**Background**

Builders of small assembly machines and fixtures need to clamp, eject or stop parts in places where an ordinary air cylinder is too long. They need a compact short-stroke pneumatic cylinder that is driven by air in both directions and lets the machine's controller know when it has reached either end. Machine builders compare many such cylinders, so this is a middle-priced product and cost matters. About 10,000 a year are planned.

**Goals**

- At 6 bar, push with at least 400 N and pull with at least 340 N, after friction.
- Travel at least 13 mm.
- Run at up to 0.5 m/s and one double stroke a second, carrying a tool of up to 0.2 kg.
- Bear a side force of 10 N at the rod's tip, with the rod fully out.
- Let sensors be fitted from whichever side the machine leaves open.
- Let a user's workshop replace the running seals.

**Constraints**

- Size with the rod in: at most 50 mm wide, 60 mm high and 60 mm long, rod included. Mass at most 250 g.
- Working pressure up to 10 bar; proof pressure 15 bar.
- Indoor machines with dust and damp, -20 to +80 °C, filtered air with no oil added.
- Mounting: four holes on a 32.5 mm square (ISO 21287), for M6 screws from the front or M5 screws put through from the rear. The front face bolts flat to a plate, and only the rod may pass it.
- Air: two ISO 228 G1/8 ports on one side.
- Tool: female M6 thread in the rod, at least 12 mm deep. The machine keeps the tool from turning.
- Sensors: the usual magnetic kinds, for T-slots (5.4 mm mouth, 6.5 mm inside, 4.5 mm deep) and for 4 mm round slots.

---

**What the forces ask for**

1. **Bore 32 mm, rod 12 mm.** I allow 0.5 bar for friction, so 5.5 bar works. Pushing 400 N needs 400 / 0.55 = 727 mm², a bore of 30.4 mm. Pulling 340 N needs 618 mm² plus the rod's 112 mm², a bore of 30.5 mm. The next usual bore is 32 mm, for which seals are in catalogues. A 25 mm bore gives only 295 N at 6 bar even without friction.

2. **Load cases.** At 10 bar the piston pushes with 804 N and pulls with 692 N. At 15 bar I load the front closure with the whole area of its 33 mm seat: 1.5 × 855 = 1,283 N.

**Fitting the stroke into 60 mm**

3. **One body with a blind bore.** Two end covers on tie rods would each need about 14 mm for a G1/8 fitting's seat. With a 12 mm piston, 13 mm of stroke, 2 mm of buffers and 6 mm of rod, that makes 61 mm, just over the limit. A through bore with a rear plug could fit, but its seal, lands and ring take about 10 mm where a solid wall takes 4 mm, and it adds pieces and a leak path. The blind bore gives 48 mm of body: wall 4, buffers 2, piston 12, stroke 15, cap and setback 15. The price is about 37 cm³ of chips per body.

4. **A port rib instead of a taller block.** From a flat side 22.5 mm off the axis, only 6.5 mm of metal covers the bore. A port needs 10.5 mm for thread and drill. A 14 mm wide rib reaches 30 mm off the axis and leaves about 3 mm under the drill. The section is 45 × 52.5 mm.

5. **Slots on all four sides.** Three sides carry two T-slots each; the port side carries a round slot on each side of the rib. All run the full length, so they come free with an extruded profile. The thinnest wall between T-slot and bore is 2.4 mm, and 1.9 mm at the cap seat. Hoop stress there at 15 bar is about 1.5 × 16.5 / 1.9 = 13 MPa, low for 6063-T6. The rear wall is 2.8 mm thick behind the buffer; even as a freely supported plate it sees only 1.24 × 1.5 × 16.25² / 2.8² = 63 MPa, against a yield strength of about 170 MPa.

**Closing the front without passing the mounting face**

6. **A cap behind a retaining ring.** A screwed cap would also work, but needs a large thread and a lock against loosening. A DIN 472 ring needs one groove, cut in the same chucking as the bore, and comes out with pliers. Its flank has about 78 mm² of contact, so proof load gives 1,283 / 78 = 16 MPa. The cap's nose sits 0.4 mm behind the mounting face; the ring's 0.1 mm of float leaves 0.3 mm.

7. **Air through the cap's rim.** The front passage opens over a groove round the cap, and two flats lead on to the rod side. The cap can therefore be fitted at any angle. An O-ring outboard of the groove is squeezed 20% (1.5 mm cord in 1.2 mm).

**Getting air past the piston seal, and never under it**

8. **Both passages lie outside the seal's travel.** The seal groove runs from 12.7 to 30.7 mm from the rear face. The 2.5 mm passages are centred at 5.5 and 36.5 mm. The rear one opens into a 32.5 mm relief that the honing stones also overrun; the front one opens into the 33 mm cap seat, which the free seal passes unsqueezed at assembly. At 0.5 m/s the air moves at 0.5 × 804 / 4.9 = 82 m/s in a passage, far below the speed of sound.

9. **Notched buffers.** A polyurethane (TPU) ring stands 1 mm proud at each end. Four notches, 3 × 0.8 mm, let air reach the middle of the piston; a plain ring could seal it off at the start of a stroke. With a 0.2 kg tool and about 55 g of own moving mass, the impact is 0.5 × 0.255 × 0.5² = 0.03 J, too little to justify adjustable air cushions.

**A magnet and a guide inside 12 mm of piston**

10. **Two aluminium halves on one spigot.** A closed ring magnet cannot pass over a piston flange. Two turned halves enclose it, hold the guide band between their flanges and are clamped by one M6 flange nut. At 2.5 Nm the clamp is about 2.5 / (0.2 × 0.006) = 2.1 kN, above the 1,038 N pull at 15 bar. The nut is recessed, and its last 0.7 mm uses the space inside the buffer.

11. **Bronze bush in front, acetal band behind.** With the rod out, their middles are 14.3 mm apart and the tip is 30.8 mm beyond the bush's middle. A 10 N side force puts 22 N on the band and 32 N on the bush, or 32 / (12 × 8) = 0.33 MPa. The band has 0.03 mm of play a side and the piston 0.3 mm, so aluminium stays off the bore.

12. **Ground stainless rod.** It needs no plating against damp. The 10 mm spanner flats lie on an 11.5 mm neck that stays outside the wiper, so the seal never runs over their edges.

**Making 10,000 a year**

- Body: 480 m of profile a year carries an extrusion die. Solid 6063-T6 is sawn; bore, cap seat, ring groove and buffer recess are turned; holes and ports are machined; then it is honed and anodised.
- Cap: turned from 6061-T6 bar, air flats milled, anodised with the bush seat masked.
- Rod: turned from 303 stainless, threaded, flats milled, ground.
- Piston halves: turned from 6061-T6 bar.
- Buffers and guide band: injection-moulded in TPU and acetal.
- Bought: bush, rod seal with wiper, piston seal, three O-rings, bonded ferrite magnet, retaining ring, flange nut.

**Putting it together**

1. Snap one buffer into the bore's floor.
2. Press the bush into the cap on a sizing mandrel; fit the second buffer, rod seal and O-ring.
3. Slide the spigot O-ring over a thimble up to the rod's shoulder. Add the front half and stretch the piston seal into its groove.
4. Add magnet, guide band and the rear half with its O-ring. Tighten the nut with threadlocker, holding the rod by its flats.
5. Grease bore and seals, and push the piston in.
6. Slide the cap over the rod and fit the retaining ring.
7. Cycle, test for leaks and sensor switching, and plug the ports.

**Check against the brief**

- Push and pull: met by calculation, 442 and 381 N with 0.5 bar lost; the friction is to be tested.
- Travel: met, 15 mm.
- Speed, cycle rate and running without added oil: to be tested, with buffer and seal life.
- Side force: met for bearing pressure with the cap centred, 0.33 MPa × 0.5 m/s = 0.17 MPa·m/s against about 1.8 for oil-filled bronze; not shown with the cap shifted (see the trade-offs); wear to be tested.
- Sensors from any side: slots on all four sides, met; switching through the wall to be tested.
- Seal replacement: met; the ring comes out and the rod pulls the cap with it.
- Size: met, 45 × 52.5 × 54 mm.
- Mass: met, about 210 g (body 130, rod 32, cap 18, piston halves 14, the rest 15).
- 10 and 15 bar: met by calculation for side wall, rear wall, ring groove and piston joint. To be tested for the buffers, which carry 1,206 N at 15 bar, and in a proof test of the whole.
- Temperature, dust and damp: to be tested, above all the buffers at -20 °C.
- Mounting, flush front, ports and rod thread: met; the M6 thread ends 12 mm deep, exactly the minimum, and its first 0.3 mm is countersunk.
- Cost: not costed; the price per piece at 10,000 a year must be worked out and compared with rival cylinders before release.

Trade-offs I accept, and one point still open:

- Nothing stops the rod from turning, and a vented rod can be moved by hand.
- At nominal sizes and with the cap centred, the band bears at a tilt of about 0.004 rad, before the rod cocks in the bush at about 0.005. If the cap shifts by its full 0.04 mm, that margin is gone, and the bush may carry the side force alone, with 10 × 34.8 / 8 = 44 N on its front edge. This stays open: the edge pressure must be worked out, or the cap's fit tightened.
- The wall between ring groove and T-slot is only 1.1 mm, though it lies outside the pressure seal.
- With the rod in, the flats start 1 mm beyond the mounting face, so behind a thick plate the tool is fitted with the rod out.

design.py (build123d, millimetres) builds the pieces and their assembly, and ends with product, the parts list, where each made piece names the folder of its shop programs. Its other words: bodies: what moves as one, the first standing still; joins: how the copies of a body hold; joints: a tree, each at 0 in the pose drawn; holds_by: the pair that keeps a setting, or hand, or load; flexible: thin and springy; stops: copies that meet at the end of a range; order: each copy with the way it comes from, and how far; show: about six seconds of the product at work; stands: false if it is held, hung or bolted down; mounted: what a wall, door or bench holds; yearly: how many are made in a year; spec: the ratings, loads, sizes and flows of such a product.

FILE: design.py
"""Double-acting short-stroke air cylinder, 32 bore x 15 stroke, with a magnet for position sensors.

Each piece is built about its own z axis, which points the way the rod extends, except in the nut and the front buffer, which are turned round.
"""
from math import pi, radians, tan

from build123d import *


BORE, STROKE = 32, 15
WORKING_BAR, MOST_BAR, PROOF_BAR, FRICTION_BAR = 6, 10, 15, 0.5
PLAY = 0.04  # running and slip fits, off the shaft
GAP = 0.2  # play of caged pieces
CHAMFER, BREAK = 0.5, 0.2  # on turned edges
LEAD_ANGLE, LEAD = 30, 0.5  # lead-ins for the seals, in the bore
LEAD_L = LEAD / tan(radians(LEAD_ANGLE))

# Body profile
WIDTH, HEIGHT, LENGTH = 45, 52.5, 48
RIB_W, RIB_TOP, CROWN_R = 14, HEIGHT - WIDTH / 2, 26
CORNER_R, EDGE_R, BLEND_R = 0.8, 0.25, 2
# T-slots for 8 mm sensors, and C-slots for 4 mm round sensors
T_PITCH, T_W, T_MOUTH, T_DEPTH, T_LIP = 13.8, 6.5, 5.4, 4.5, 1.3
C_ANGLE, C_FLOOR, C_W, C_H, C_R, C_MOUTH = 23, 20.3, 4.2, 3.5, 2, 3  # 4.2 clear, for die scatter

# Mounting holes on the ISO 21287 square: M6 from the front, or M5 screws through from the rear
MOUNT_PITCH, COUNTERBORE = 32.5, 9
COUNTERBORE_L, MOUNT_CLEAR, MOUNT_CLEAR_L = 10, 5.5, 29
MOUNT_DRILL, MOUNT_THREAD_L = 5.1, 16  # an M6-6H core that an M5 thread passes
M6, M6_PITCH, M6_SINK = 6, 1, 6.6

# Ports: ISO 228 G1/8
PORT_D, PORT_PITCH, PORT_EDGE = 9.73, 0.907, 8.5
PORTS = (PORT_EDGE, LENGTH - PORT_EDGE)
PORT_SINK = 10.2  # runs out beyond the tap's crest
PORT_THREAD_L, PORT_DRILL, PORT_DRILL_L = 8.5, 8.8, 10.5
PASSAGE_D, PASSAGE_SHIFT = 2.5, 3  # set back to clear piston seal and cap O-ring
PASSAGE_L = RIB_TOP - BORE / 2 + 1

# O-rings and buffers
CORD, GLAND_DEPTH, GLAND_W = 1.5, 1.2, 2
BUFFER_D, BUFFER_BORE, BUFFER_SEAT, BUFFER_PROUD = 26, 19, 1.2, 1
DOVETAIL, NOTCHES, NOTCH_W, NOTCH_DEPTH = 14, 4, 3, 0.8
BUFFER_MOUTH = BUFFER_D - 2 * BUFFER_SEAT * tan(radians(DOVETAIL))
BUFFER_NOSE, BUFFER_LEAD = 25.2, 0.35  # a lead-in that enters the recess's mouth
BUFFER_RIM = BUFFER_D - 2 * BUFFER_LEAD * tan(radians(DOVETAIL))

# Piston
PISTON_L, PISTON_D, PISTON_GLAND_D = 12, 31.4, 9.6
REAR_D, REAR_HOLE, FLANGE_L = 31, 6.2, 1.3
MAGNET_D, MAGNET_BORE, MAGNET_L = 27, 21, 4
REAR_L = FLANGE_L + GLAND_DEPTH + MAGNET_L  # an O-ring on the hub presses the magnet onto the pocket's floor
FRONT_L, POCKET_L = PISTON_L - FLANGE_L - GAP, REAR_L - FLANGE_L - GAP
POCKET_D, HUB_D = MAGNET_D + GAP, MAGNET_BORE - GAP
# The split band lies on its seat, so its wall alone sets the play: it bears before the rod cocks in the bush
BAND_SEAT, BAND_WALL, BAND_SPLIT = 29.5, 1.22, 1.5
BAND_D, BAND_L = BAND_SEAT + 2 * BAND_WALL, POCKET_L - GAP
SEAL_ROOT, SEAL_GROOVE_Z, SEAL_GROOVE_W = 24, 6.2, 3
SEAL_H, SEAL_W = 4.6, 2.4
NUT_FLATS, NUT_L, NUT_FLANGE_D, NUT_FLANGE_L = 10, 6, 14.2, 1.1  # DIN 6923 M6
NUT_ROOM_D, NUT_ROOM_L = 17, 5.3  # takes a socket

# Rod, with a female M6 in its tip
ROD_D, ROD_OUT, FLATS, FLATS_L = 12, 6, 10, 5
NECK_D, RAMP_ANGLE = 11.5, 20  # the flats lie on a neck that clears the rod seal's lips
RAMP_L = (ROD_D - PLAY - NECK_D) / 2 / tan(radians(RAMP_ANGLE))
TIP_THREAD_L, TIP_DRILL, TIP_DRILL_L = 12, 5, 15
SPIGOT_D, SPIGOT_THREAD_L = M6, 8.2
SPIGOT_L = PISTON_L - NUT_ROOM_L + NUT_L + CHAMFER

# Front cap and its DIN 472 ring
SEAT_D, NOSE_D, NOSE_SETBACK, CAP_ORING = 33, 20, 0.4, 30.5
CAP_D, CAP_LAND = SEAT_D - 2 * PLAY, 2.4
AIR_GROOVE_D, AIR_GROOVE_W, AIR_FLATS = 29, 3, 29.5
RING_GROOVE_D, RING_GROOVE_W, RING_MARGIN = 34.7, 1.3, 2.6
RING_T, RING_BACK, RING_SHIFT = 1.2, 3.3, 0.8
LUG_D, LUG_HOLE, LUG_ANGLE = 5.2, 2.5, 24
BUSH_D, BUSH_L, BUSH_PRESS, LAND_D = 14, 8, 0.03, 12.5
BUSH_BORE = 12.04  # E7 as sold; it closes to 12 H7 in its seat
WIPER_D, WIPER_L, WIPER_GROOVE_W, WIPER_MOUTH, NOSE_LIP = 16.5, 3.6, 3.8, 14.5, 0.8
LIP_W, LIP_L, LIP_BITE = 0.7, 1.8, 0.2

# Places along the axis, from the rear face, with the rod retracted
REAR_WALL = 4
RUNOUT_D, RUNOUT_Z, BORE_Z = 32.5, 7, 7.5  # the honing stones overrun into a relief
PISTON_Z = REAR_WALL + BUFFER_PROUD
SHOULDER_Z = PISTON_Z + PISTON_L
FRONT_Z = SHOULDER_Z - FRONT_L
CAP_Z = SHOULDER_Z + STROKE + BUFFER_PROUD
RING_Z = LENGTH - RING_MARGIN - RING_GROOVE_W
ROD_L = LENGTH + ROD_OUT - SHOULDER_Z
# Places on the cap, from its inner face
CAP_L, CAP_SHOULDER = LENGTH - NOSE_SETBACK - CAP_Z, RING_Z - CAP_Z
CAP_CONE = (CAP_D - BORE) / 2 / tan(radians(LEAD_ANGLE))
AIR_GROOVE_Z = PORTS[1] - PASSAGE_SHIFT - AIR_GROOVE_W / 2 - CAP_Z
CAP_GLAND = CAP_SHOULDER - CAP_LAND - GLAND_W
WIPER_GROOVE_Z = CAP_L - NOSE_LIP - WIPER_GROOVE_W


def ring(outer, inner, start, length, mode=Mode.ADD):
    """Feature: a collar, or with Mode.SUBTRACT a groove or recess, about the axis."""
    with BuildSketch(Plane.XY.offset(start)) as face:
        Circle(outer / 2)
        if inner:
            Circle(inner / 2, mode=Mode.SUBTRACT)
    extrude(face.sketch, amount=length, mode=mode)


def rim(part, diameter, z):
    """The round edge of this diameter at this height."""
    edges = part.edges().filter_by(GeomType.CIRCLE).filter_by_position(Axis.Z, z - 0.01, z + 0.01)
    return edges.filter_by(lambda edge: abs(2 * edge.radius - diameter) < 0.01)


def body_profile():
    """The extrusion: a square with a crown and a port rib, six T-slots and two C-slots."""
    outward = (Align.MIN, Align.CENTER)
    with BuildSketch() as profile:
        Circle(CROWN_R)
        with Locations((0, WIDTH)):
            Rectangle(WIDTH, WIDTH, mode=Mode.INTERSECT)
        blends = profile.vertices()
        corners = Rectangle(WIDTH, WIDTH).vertices()
        Rectangle(RIB_W, RIB_TOP, align=(Align.CENTER, Align.MIN))
        with PolarLocations(WIDTH / 2 - T_DEPTH, 3, 180, 270), GridLocations(0, T_PITCH, 1, 2):
            Rectangle(T_DEPTH - T_LIP, T_W, align=outward, mode=Mode.SUBTRACT)
            Rectangle(T_DEPTH, T_MOUTH, align=outward, mode=Mode.SUBTRACT)
        with PolarLocations(C_FLOOR, 2, 90 - C_ANGLE, 2 * C_ANGLE, endpoint=True):
            c_slots = Rectangle(C_H, C_W, align=outward, mode=Mode.SUBTRACT)
            Rectangle(CROWN_R, C_MOUTH, align=outward, mode=Mode.SUBTRACT)
        floors = c_slots.vertices().sort_by_distance((0, 0, 0))[:4]
        edges = profile.vertices().filter_by(lambda v: all(v.distance_to(w) > EDGE_R for w in blends + corners + floors))
        for places, radius in ((edges, EDGE_R), (corners, CORNER_R), (blends, BLEND_R), (floors, C_R)):
            fillet([profile.vertices().sort_by_distance(place)[0] for place in places], radius)
    return profile.sketch


def make_body():
    with BuildPart() as body:
        extrude(body_profile(), amount=LENGTH)
        # Blind bore with its run-out, and the cap seat, in which the piston seal passes the front passage unsqueezed
        with BuildSketch(Plane.XZ):
            Polygon((0, REAR_WALL), (RUNOUT_D / 2, REAR_WALL), (RUNOUT_D / 2, RUNOUT_Z), (BORE / 2, BORE_Z),
                    (BORE / 2, CAP_Z), (SEAT_D / 2, CAP_Z + LEAD_L), (SEAT_D / 2, LENGTH - LEAD_L),
                    (SEAT_D / 2 + LEAD, LENGTH), (0, LENGTH), align=None)
        revolve(axis=Axis.Z, mode=Mode.SUBTRACT)
        # Ring groove, with a lead-in for the cap O-ring on its inner flank
        ring(RING_GROOVE_D, 0, RING_Z, RING_GROOVE_W, Mode.SUBTRACT)
        with Locations((0, 0, RING_Z - LEAD_L / 2)):
            Cone(SEAT_D / 2, SEAT_D / 2 + LEAD, LEAD_L, mode=Mode.SUBTRACT)
        # Dovetail recess for the rear buffer
        with BuildSketch(Plane.XY.offset(REAR_WALL - BUFFER_SEAT)):
            Circle(BUFFER_D / 2)
        extrude(amount=BUFFER_SEAT, taper=DOVETAIL, mode=Mode.SUBTRACT)
        # Mounting holes
        with Locations(Plane.YX), GridLocations(MOUNT_PITCH, MOUNT_PITCH, 2, 2):
            CounterBoreHole(MOUNT_DRILL / 2, COUNTERBORE / 2, COUNTERBORE_L)
            Hole(MOUNT_CLEAR / 2, MOUNT_CLEAR_L)
        with Locations((0, 0, LENGTH)), GridLocations(MOUNT_PITCH, MOUNT_PITCH, 2, 2):
            CounterSinkHole(M6 / 2, M6_SINK / 2, MOUNT_THREAD_L, 90)
        # Ports and their passages
        for z in PORTS:
            with Locations(Plane((0, RIB_TOP, z), z_dir=(0, 1, 0))):
                CounterSinkHole(PORT_D / 2, PORT_SINK / 2, PORT_THREAD_L, 90)
                Hole(PORT_DRILL / 2, PORT_DRILL_L)
            with Locations(Plane((0, RIB_TOP, z - PASSAGE_SHIFT), z_dir=(0, 1, 0))):
                Hole(PASSAGE_D / 2, PASSAGE_L)
    return body.part


def make_front_cap():
    with BuildPart() as cap:
        # Seating cone, register, nose
        with BuildSketch(Plane.XZ):
            Polygon((0, 0), (BORE / 2, 0), (CAP_D / 2, CAP_CONE), (CAP_D / 2, CAP_SHOULDER),
                    (NOSE_D / 2, CAP_SHOULDER), (NOSE_D / 2, CAP_L), (0, CAP_L), align=None)
        revolve(axis=Axis.Z)
        ring(SEAT_D, SEAT_D - 2 * GLAND_DEPTH, CAP_GLAND, GLAND_W, Mode.SUBTRACT)
        # A groove under the front passage and two flats lead the air in, however the cap is turned
        ring(SEAT_D, AIR_GROOVE_D, AIR_GROOVE_Z, AIR_GROOVE_W, Mode.SUBTRACT)
        with BuildSketch(), GridLocations(0, AIR_FLATS + SEAT_D, 1, 2):
            Rectangle(SEAT_D, SEAT_D)
        extrude(amount=AIR_GROOVE_Z, mode=Mode.SUBTRACT)
        # Bush seat and rod seal groove
        with Locations(Plane.YX):
            CounterBoreHole(LAND_D / 2, BUSH_D / 2, BUFFER_SEAT + BUSH_L)
        ring(WIPER_D, 0, WIPER_GROOVE_Z, WIPER_GROOVE_W, Mode.SUBTRACT)
        with Locations((0, 0, CAP_L)):
            Hole(WIPER_MOUTH / 2, NOSE_LIP)
        # Dovetail recess for the front buffer
        with BuildSketch(Plane.YX.offset(-BUFFER_SEAT)):
            Circle(BUFFER_D / 2)
        extrude(amount=BUFFER_SEAT, taper=DOVETAIL, mode=Mode.SUBTRACT)
        chamfer(rim(cap, NOSE_D, CAP_L), CHAMFER)
        chamfer(rim(cap, BUSH_D, BUFFER_SEAT) + rim(cap, CAP_D, CAP_SHOULDER), BREAK)
    return cap.part


def make_rod():
    with BuildPart() as rod:
        # Shank, ramp for the rod seal, neck
        ring(ROD_D - PLAY, 0, 0, ROD_L - FLATS_L - RAMP_L)
        extrude(rod.faces().sort_by(Axis.Z)[-1], amount=RAMP_L, taper=RAMP_ANGLE)
        ring(NECK_D, 0, ROD_L - FLATS_L, FLATS_L)
        chamfer(rim(rod, NECK_D, ROD_L), CHAMFER)
        # Spigot for the piston, threaded at its end
        ring(SPIGOT_D - PLAY, 0, -SPIGOT_L, SPIGOT_L)
        ring(SPIGOT_D, 0, -SPIGOT_L, SPIGOT_THREAD_L)
        chamfer(rim(rod, SPIGOT_D, -SPIGOT_L), CHAMFER)
        # Tapped tip and spanner flats
        with Locations((0, 0, ROD_L)):
            CounterSinkHole(M6 / 2, M6_SINK / 2, TIP_THREAD_L, 90)
            Hole(TIP_DRILL / 2, TIP_DRILL_L)
        with BuildSketch(Plane.XY.offset(ROD_L)):
            with GridLocations(FLATS + ROD_D, 0, 2, 1):
                Rectangle(ROD_D, ROD_D)
        extrude(amount=-FLATS_L, mode=Mode.SUBTRACT)
    return rod.part


def make_piston_front():
    with BuildPart() as piston:
        ring(BAND_SEAT, 0, 0, POCKET_L)
        ring(PISTON_D, 0, POCKET_L, FRONT_L - POCKET_L)
        ring(PISTON_D, SEAL_ROOT, SEAL_GROOVE_Z, SEAL_GROOVE_W, Mode.SUBTRACT)
        # Magnet pocket, centre hole, and an open O-ring recess that the rod's shoulder closes
        with Locations(Plane.YX):
            CounterBoreHole(SPIGOT_D / 2, POCKET_D / 2, POCKET_L)
        with Locations((0, 0, FRONT_L)):
            Hole(PISTON_GLAND_D / 2, GLAND_DEPTH)
        chamfer(rim(piston, BAND_SEAT, 0) + rim(piston, PISTON_D, FRONT_L), BREAK)
    return piston.part


def make_piston_rear():
    with BuildPart() as piston:
        ring(REAR_D, 0, 0, FLANGE_L)
        ring(HUB_D, 0, 0, REAR_L)
        with Locations(Plane.YX):
            CounterBoreHole(REAR_HOLE / 2, NUT_ROOM_D / 2, NUT_ROOM_L)
        chamfer(rim(piston, REAR_D, 0), CHAMFER)  # lets the air in behind the piston
        chamfer(rim(piston, HUB_D, REAR_L) + rim(piston, NUT_ROOM_D, 0), BREAK)
    return piston.part


def make_guide_band():
    with BuildPart() as band:
        with BuildSketch():
            Circle(BAND_D / 2)
            Circle(BAND_SEAT / 2, mode=Mode.SUBTRACT)
            Rectangle(BAND_SPLIT, BORE, align=(Align.CENTER, Align.MIN), mode=Mode.SUBTRACT)
        extrude(amount=BAND_L)
    return band.part


def make_buffer():
    height = BUFFER_SEAT + BUFFER_PROUD
    top = BUFFER_D - 2 * height * tan(radians(DOVETAIL))
    with BuildPart() as buffer:
        with BuildSketch(Plane.XZ):
            Polygon((BUFFER_BORE / 2, 0), (BUFFER_NOSE / 2, 0), (BUFFER_RIM / 2, BUFFER_LEAD), (top / 2, height),
                    (BUFFER_BORE / 2, height), align=None)
        revolve(axis=Axis.Z)
        # Notches let the air reach the middle of the piston
        with BuildSketch(Plane.XY.offset(height)):
            with PolarLocations(BUFFER_D / 2, NOTCHES, 180 / NOTCHES):
                Rectangle(BUFFER_D / 2, NOTCH_W)
        extrude(amount=-NOTCH_DEPTH, mode=Mode.SUBTRACT)
    return buffer.part


def make_guide_bush():
    with BuildPart() as bush:
        ring(BUSH_D + BUSH_PRESS, BUSH_BORE, 0, BUSH_L)
        chamfer(bush.edges().filter_by(GeomType.CIRCLE), BREAK)
    return bush.part


def make_magnet():
    with BuildPart() as magnet:
        ring(MAGNET_D, MAGNET_BORE, 0, MAGNET_L)
        chamfer(magnet.edges().filter_by(GeomType.CIRCLE), BREAK)
    return magnet.part


def make_piston_seal():
    # Named by its groove; drawn unsqueezed, as a plain oval
    with BuildPart() as seal:
        with BuildSketch(Plane.XZ), Locations(((BORE + SEAL_ROOT) / 4, 0)):
            SlotOverall(SEAL_H, SEAL_W)
        revolve(axis=Axis.Z)
    return seal.part


def make_rod_seal():
    # Two lips face the pressure, the third wipes the rod; drawn unsqueezed
    inner, outer = ROD_D / 2 - LIP_BITE, WIPER_D / 2 + LIP_BITE
    heel, tip = (ROD_D + GAP) / 2, WIPER_L + NOSE_LIP
    with BuildPart() as seal:
        with BuildSketch(Plane.XZ):
            Polygon((inner, 0), (inner + LIP_W, 0), ((inner + outer) / 2, LIP_L), (outer - LIP_W, 0), (outer, 0),
                    (WIPER_D / 2, LIP_L), (WIPER_D / 2, WIPER_L), ((WIPER_MOUTH - GAP) / 2, WIPER_L),
                    (inner + LIP_W, tip), (inner, tip), (heel, WIPER_L), (heel, LIP_L), align=None)
        revolve(axis=Axis.Z)
    return seal.part


def make_o_ring(bore):
    with BuildPart() as o_ring:
        Torus((bore + CORD) / 2, CORD / 2)
    return o_ring.part


def make_retaining_ring():
    # Drawn as fitted; free, it is larger than its groove
    lugs = PolarLocations((RING_GROOVE_D - LUG_D) / 2 - GAP, 2, -90 - LUG_ANGLE, 2 * LUG_ANGLE, endpoint=True)
    opening = RING_GROOVE_D * tan(radians(LUG_ANGLE))
    with BuildPart() as clip:
        with BuildSketch():
            Circle(RING_GROOVE_D / 2)
            with Locations((0, -RING_SHIFT)):
                Circle(RING_GROOVE_D / 2 - RING_BACK + RING_SHIFT, mode=Mode.SUBTRACT)
            Polygon((0, 0), (-opening, -RING_GROOVE_D), (opening, -RING_GROOVE_D), align=None, mode=Mode.SUBTRACT)
            with Locations(*lugs):
                Circle(LUG_D / 2)
                Circle(LUG_HOLE / 2, mode=Mode.SUBTRACT)
        extrude(amount=RING_T)
    return clip.part


def make_nut():
    with BuildPart() as nut:
        with BuildSketch():
            RegularPolygon(NUT_FLATS / 2, 6, major_radius=False)
            Circle(SPIGOT_D / 2, mode=Mode.SUBTRACT)
        extrude(amount=NUT_L)
        ring(NUT_FLANGE_D, SPIGOT_D, 0, NUT_FLANGE_L)
    return nut.part


def on_axis(z, turned=False):
    """A place on the cylinder's axis, z from the rear face."""
    return Location((0, z, WIDTH / 2), (90, 0, 0) if turned else (-90, 0, 180))


def thrust(bar, diameter=BORE):
    return round(bar / 10 * pi / 4 * diameter ** 2)


if __name__ == "__main__":
    buffer = make_buffer()
    assembly = Compound(children=[
        on_axis(0) * make_body(),  # Body-1
        on_axis(REAR_WALL - BUFFER_SEAT) * buffer,  # Buffer-1
        on_axis(CAP_Z + BUFFER_SEAT, turned=True) * buffer,  # Buffer-2
        on_axis(CAP_Z) * make_front_cap(),  # Front cap-1
        on_axis(CAP_Z + CAP_GLAND + GLAND_W / 2) * make_o_ring(CAP_ORING),  # Cap O-ring-1
        on_axis(CAP_Z + BUFFER_SEAT) * make_guide_bush(),  # Guide bush-1
        on_axis(CAP_Z + CAP_L - NOSE_LIP - WIPER_L) * make_rod_seal(),  # Rod seal-1
        on_axis(RING_Z) * make_retaining_ring(),  # Retaining ring-1
        on_axis(SHOULDER_Z) * make_rod(),  # Rod-1
        on_axis(FRONT_Z) * make_piston_front(),  # Piston front-1
        on_axis(PISTON_Z) * make_piston_rear(),  # Piston rear-1
        on_axis(FRONT_Z + SEAL_GROOVE_Z + SEAL_GROOVE_W / 2) * make_piston_seal(),  # Piston seal-1
        on_axis(SHOULDER_Z - GLAND_DEPTH / 2) * make_o_ring(SPIGOT_D),  # Spigot O-ring-1
        on_axis(FRONT_Z + POCKET_L - MAGNET_L) * make_magnet(),  # Magnet-1
        on_axis(PISTON_Z + FLANGE_L + GLAND_DEPTH / 2) * make_o_ring(MAGNET_BORE),  # Magnet O-ring-1
        on_axis(FRONT_Z) * make_guide_band(),  # Guide band-1
        on_axis(PISTON_Z + NUT_ROOM_L, turned=True) * make_nut(),  # Piston nut-1
    ])

product = {
    "name": "Short-stroke pneumatic cylinder 32 x 15",
    "yearly": 10000,
    "pieces": {
        "Body": {"folder": "body", "material": "aluminium 6063-T6", "finish": "anodised aluminium"},
        "Front cap": {"folder": "front_cap", "material": "aluminium 6061-T6", "finish": "anodised aluminium"},
        "Rod": {"folder": "rod", "material": "stainless steel 303", "finish": "stainless steel",
                "threads": [{"male": True, "d": SPIGOT_D, "pitch": M6_PITCH, "from": [0, 0, -SPIGOT_L],
                             "to": [0, 0, SPIGOT_THREAD_L - SPIGOT_L]},
                            {"male": False, "d": M6, "pitch": M6_PITCH, "from": [0, 0, ROD_L],
                             "to": [0, 0, ROD_L - TIP_THREAD_L]}]},
        "Piston front": {"folder": "piston_front", "material": "aluminium 6061-T6", "finish": "aluminium"},
        "Piston rear": {"folder": "piston_rear", "material": "aluminium 6061-T6", "finish": "aluminium"},
        "Guide band": {"folder": "guide_band", "material": "acetal (POM)", "finish": "white plastic",
                       "flexible": True},  # a thin split ring
        "Buffer": {"folder": "buffer", "material": "TPU", "finish": "#d9b45a plastic"},
        "Guide bush": {"bought": "oil-filled sintered bronze bush 12 x 14 x 8, E7/r7", "material": "sintered bronze",
                       "finish": "bronze", "grams": 2.2},
        "Rod seal": {"bought": "pneumatic rod lip seal with wiper 12 x 16.5 x 3.6, polyurethane, 10 bar",
                     "material": "rubber PU", "finish": "#2a6fb0 plastic", "grams": 0.4},
        "Piston seal": {"bought": "double-acting pneumatic piston seal 32 x 24 x 3, NBR, 10 bar",
                        "material": "rubber NBR", "finish": "black rubber", "grams": 1},
        "Cap O-ring": {"bought": "ORING 30.5x1.5", "material": "rubber NBR"},
        "Spigot O-ring": {"bought": "ORING 6x1.5", "material": "rubber NBR"},
        "Magnet O-ring": {"bought": "ORING 21x1.5", "material": "rubber NBR"},
        "Magnet": {"bought": "bonded ferrite ring magnet 27 x 21 x 4, axial", "material": "ferrite magnet",
                   "finish": "dark grey plastic", "grams": 3.3},
        "Retaining ring": {"bought": "DIN 472 internal circlip 33 x 1.2", "material": "spring steel",
                           "finish": "blackened steel", "grams": 2.3, "flexible": True},
        "Piston nut": {"bought": "DIN 6923 flange nut M6, class 8", "material": "bolt steel 23MnB4",
                       "finish": "zinc steel", "grams": 3.4,
                       "threads": [{"male": False, "d": M6, "pitch": M6_PITCH, "from": [0, 0, 0], "to": [0, 0, NUT_L]}]},
    },
    "bodies": {
        "barrel": ["Body-1"],
        "piston": ["Rod-1", "Piston front-1", "Piston rear-1", "Piston seal-1", "Spigot O-ring-1", "Magnet-1",
                   "Magnet O-ring-1", "Guide band-1", "Piston nut-1"],
    },
    "joins": [
        ["Guide bush-1", "Front cap-1", "press"],
        ["Buffer-1", "Body-1", "snap"],
        ["Buffer-2", "Front cap-1", "snap"],
        ["Rod seal-1", "Front cap-1", "snap"],
        ["Retaining ring-1", "Body-1", "snap"],
        ["Piston nut-1", "Rod-1", "glue"],  # threadlocker
    ],
    # Only the air holds the rod at either end, and nothing keeps it from turning
    "joints": [{"name": "rod", "type": "turn-slide", "on": "barrel", "moves": "piston", "at": [0, CAP_Z, WIDTH / 2],
                "axis": [0, 1, 0], "range": [0, STROKE], "holds_by": "load"}],
    "stops": [{"joint": "rod.slide", "at": 0, "between": ["Piston rear-1", "Buffer-1"]},
              {"joint": "rod.slide", "at": STROKE, "between": ["Piston front-1", "Buffer-2"]}],
    "order": [
        {"put": ["Body-1"]},
        {"put": ["Buffer-1"], "from": [0, 1, 0], "travel": 50},
        {"group": "rear half", "steps": [
            {"put": ["Piston rear-1"]},
            {"put": ["Magnet O-ring-1"], "from": [0, 1, 0], "travel": 10}]},
        {"group": "piston and rod", "steps": [
            {"put": ["Rod-1"]},
            {"put": ["Spigot O-ring-1"], "from": [0, -1, 0], "travel": 20},  # over a thimble on the thread
            {"put": ["Piston front-1"], "from": [0, -1, 0], "travel": 20},
            {"put": ["Piston seal-1"], "from": [0, 1, 0], "travel": 45},  # stretched into its groove
            {"put": ["Magnet-1", "Guide band-1"], "from": [0, -1, 0], "travel": 15},
            {"put": ["@rear half"], "from": [0, -1, 0], "travel": 15},
            {"put": ["Piston nut-1"], "from": [0, -1, 0], "travel": 15}]},
        {"put": ["@piston and rod"], "from": [0, 1, 0], "travel": 50},
        {"group": "cap", "steps": [
            {"put": ["Front cap-1"]},
            {"put": ["Guide bush-1"], "from": [0, -1, 0], "travel": 15},  # on a 12 m5 mandrel, which sizes it
            {"put": ["Buffer-2"], "from": [0, -1, 0], "travel": 15},
            {"put": ["Rod seal-1", "Cap O-ring-1"], "from": [0, 1, 0], "travel": 15}]},
        {"put": ["@cap"], "from": [0, 1, 0], "travel": 30},
        {"put": ["Retaining ring-1"], "from": [0, 1, 0], "travel": 15},
    ],
    "stands": False, "mounted": ["Body-1"],  # bolted to the machine in use
    "show": [{"move": {"rod.slide": end}, "seconds": 1.5} for end in (STROKE, 0, STROKE, 0)],
    "spec": {
        "size": [WIDTH, LENGTH + ROD_OUT, HEIGHT],
        "mates": [*[["Body-1", "G1/8 port", [0, z, HEIGHT], [0, 0, 1]] for z in PORTS],
                  ["Body-1", "holes 32.5"], ["Rod-1", "M6"]],
        "work": [{"drive": "rod.slide", "by": "fluid", "out": "rod.slide", "travel": STROKE,
                  "newtons": thrust(WORKING_BAR - FRICTION_BAR), "rated": thrust(WORKING_BAR)}],
        "loads": [{"in": "Body-1", "bar": PROOF_BAR},
                  {"on": "Front cap-1", "newtons": thrust(PROOF_BAR, SEAT_D), "way": [0, 1, 0]},
                  {"joint": "rod.slide", "newtons": thrust(MOST_BAR)}],
        # Each port reaches the middle of the bore at one end of the stroke; the piston seals it off at the other
        "flows": [{"of": "air", "bar": MOST_BAR, "bore": 2, "in": [0, port, HEIGHT - PORT_THREAD_L / 4],
                   "out": [0, (REAR_WALL + CAP_Z) / 2, (WIDTH + BUFFER_D) / 2],
                   "open": {"rod.slide": end}, "shut": {"rod.slide": STROKE - end}}
                  for port, end in zip(PORTS, (STROKE, 0))],
    },
}
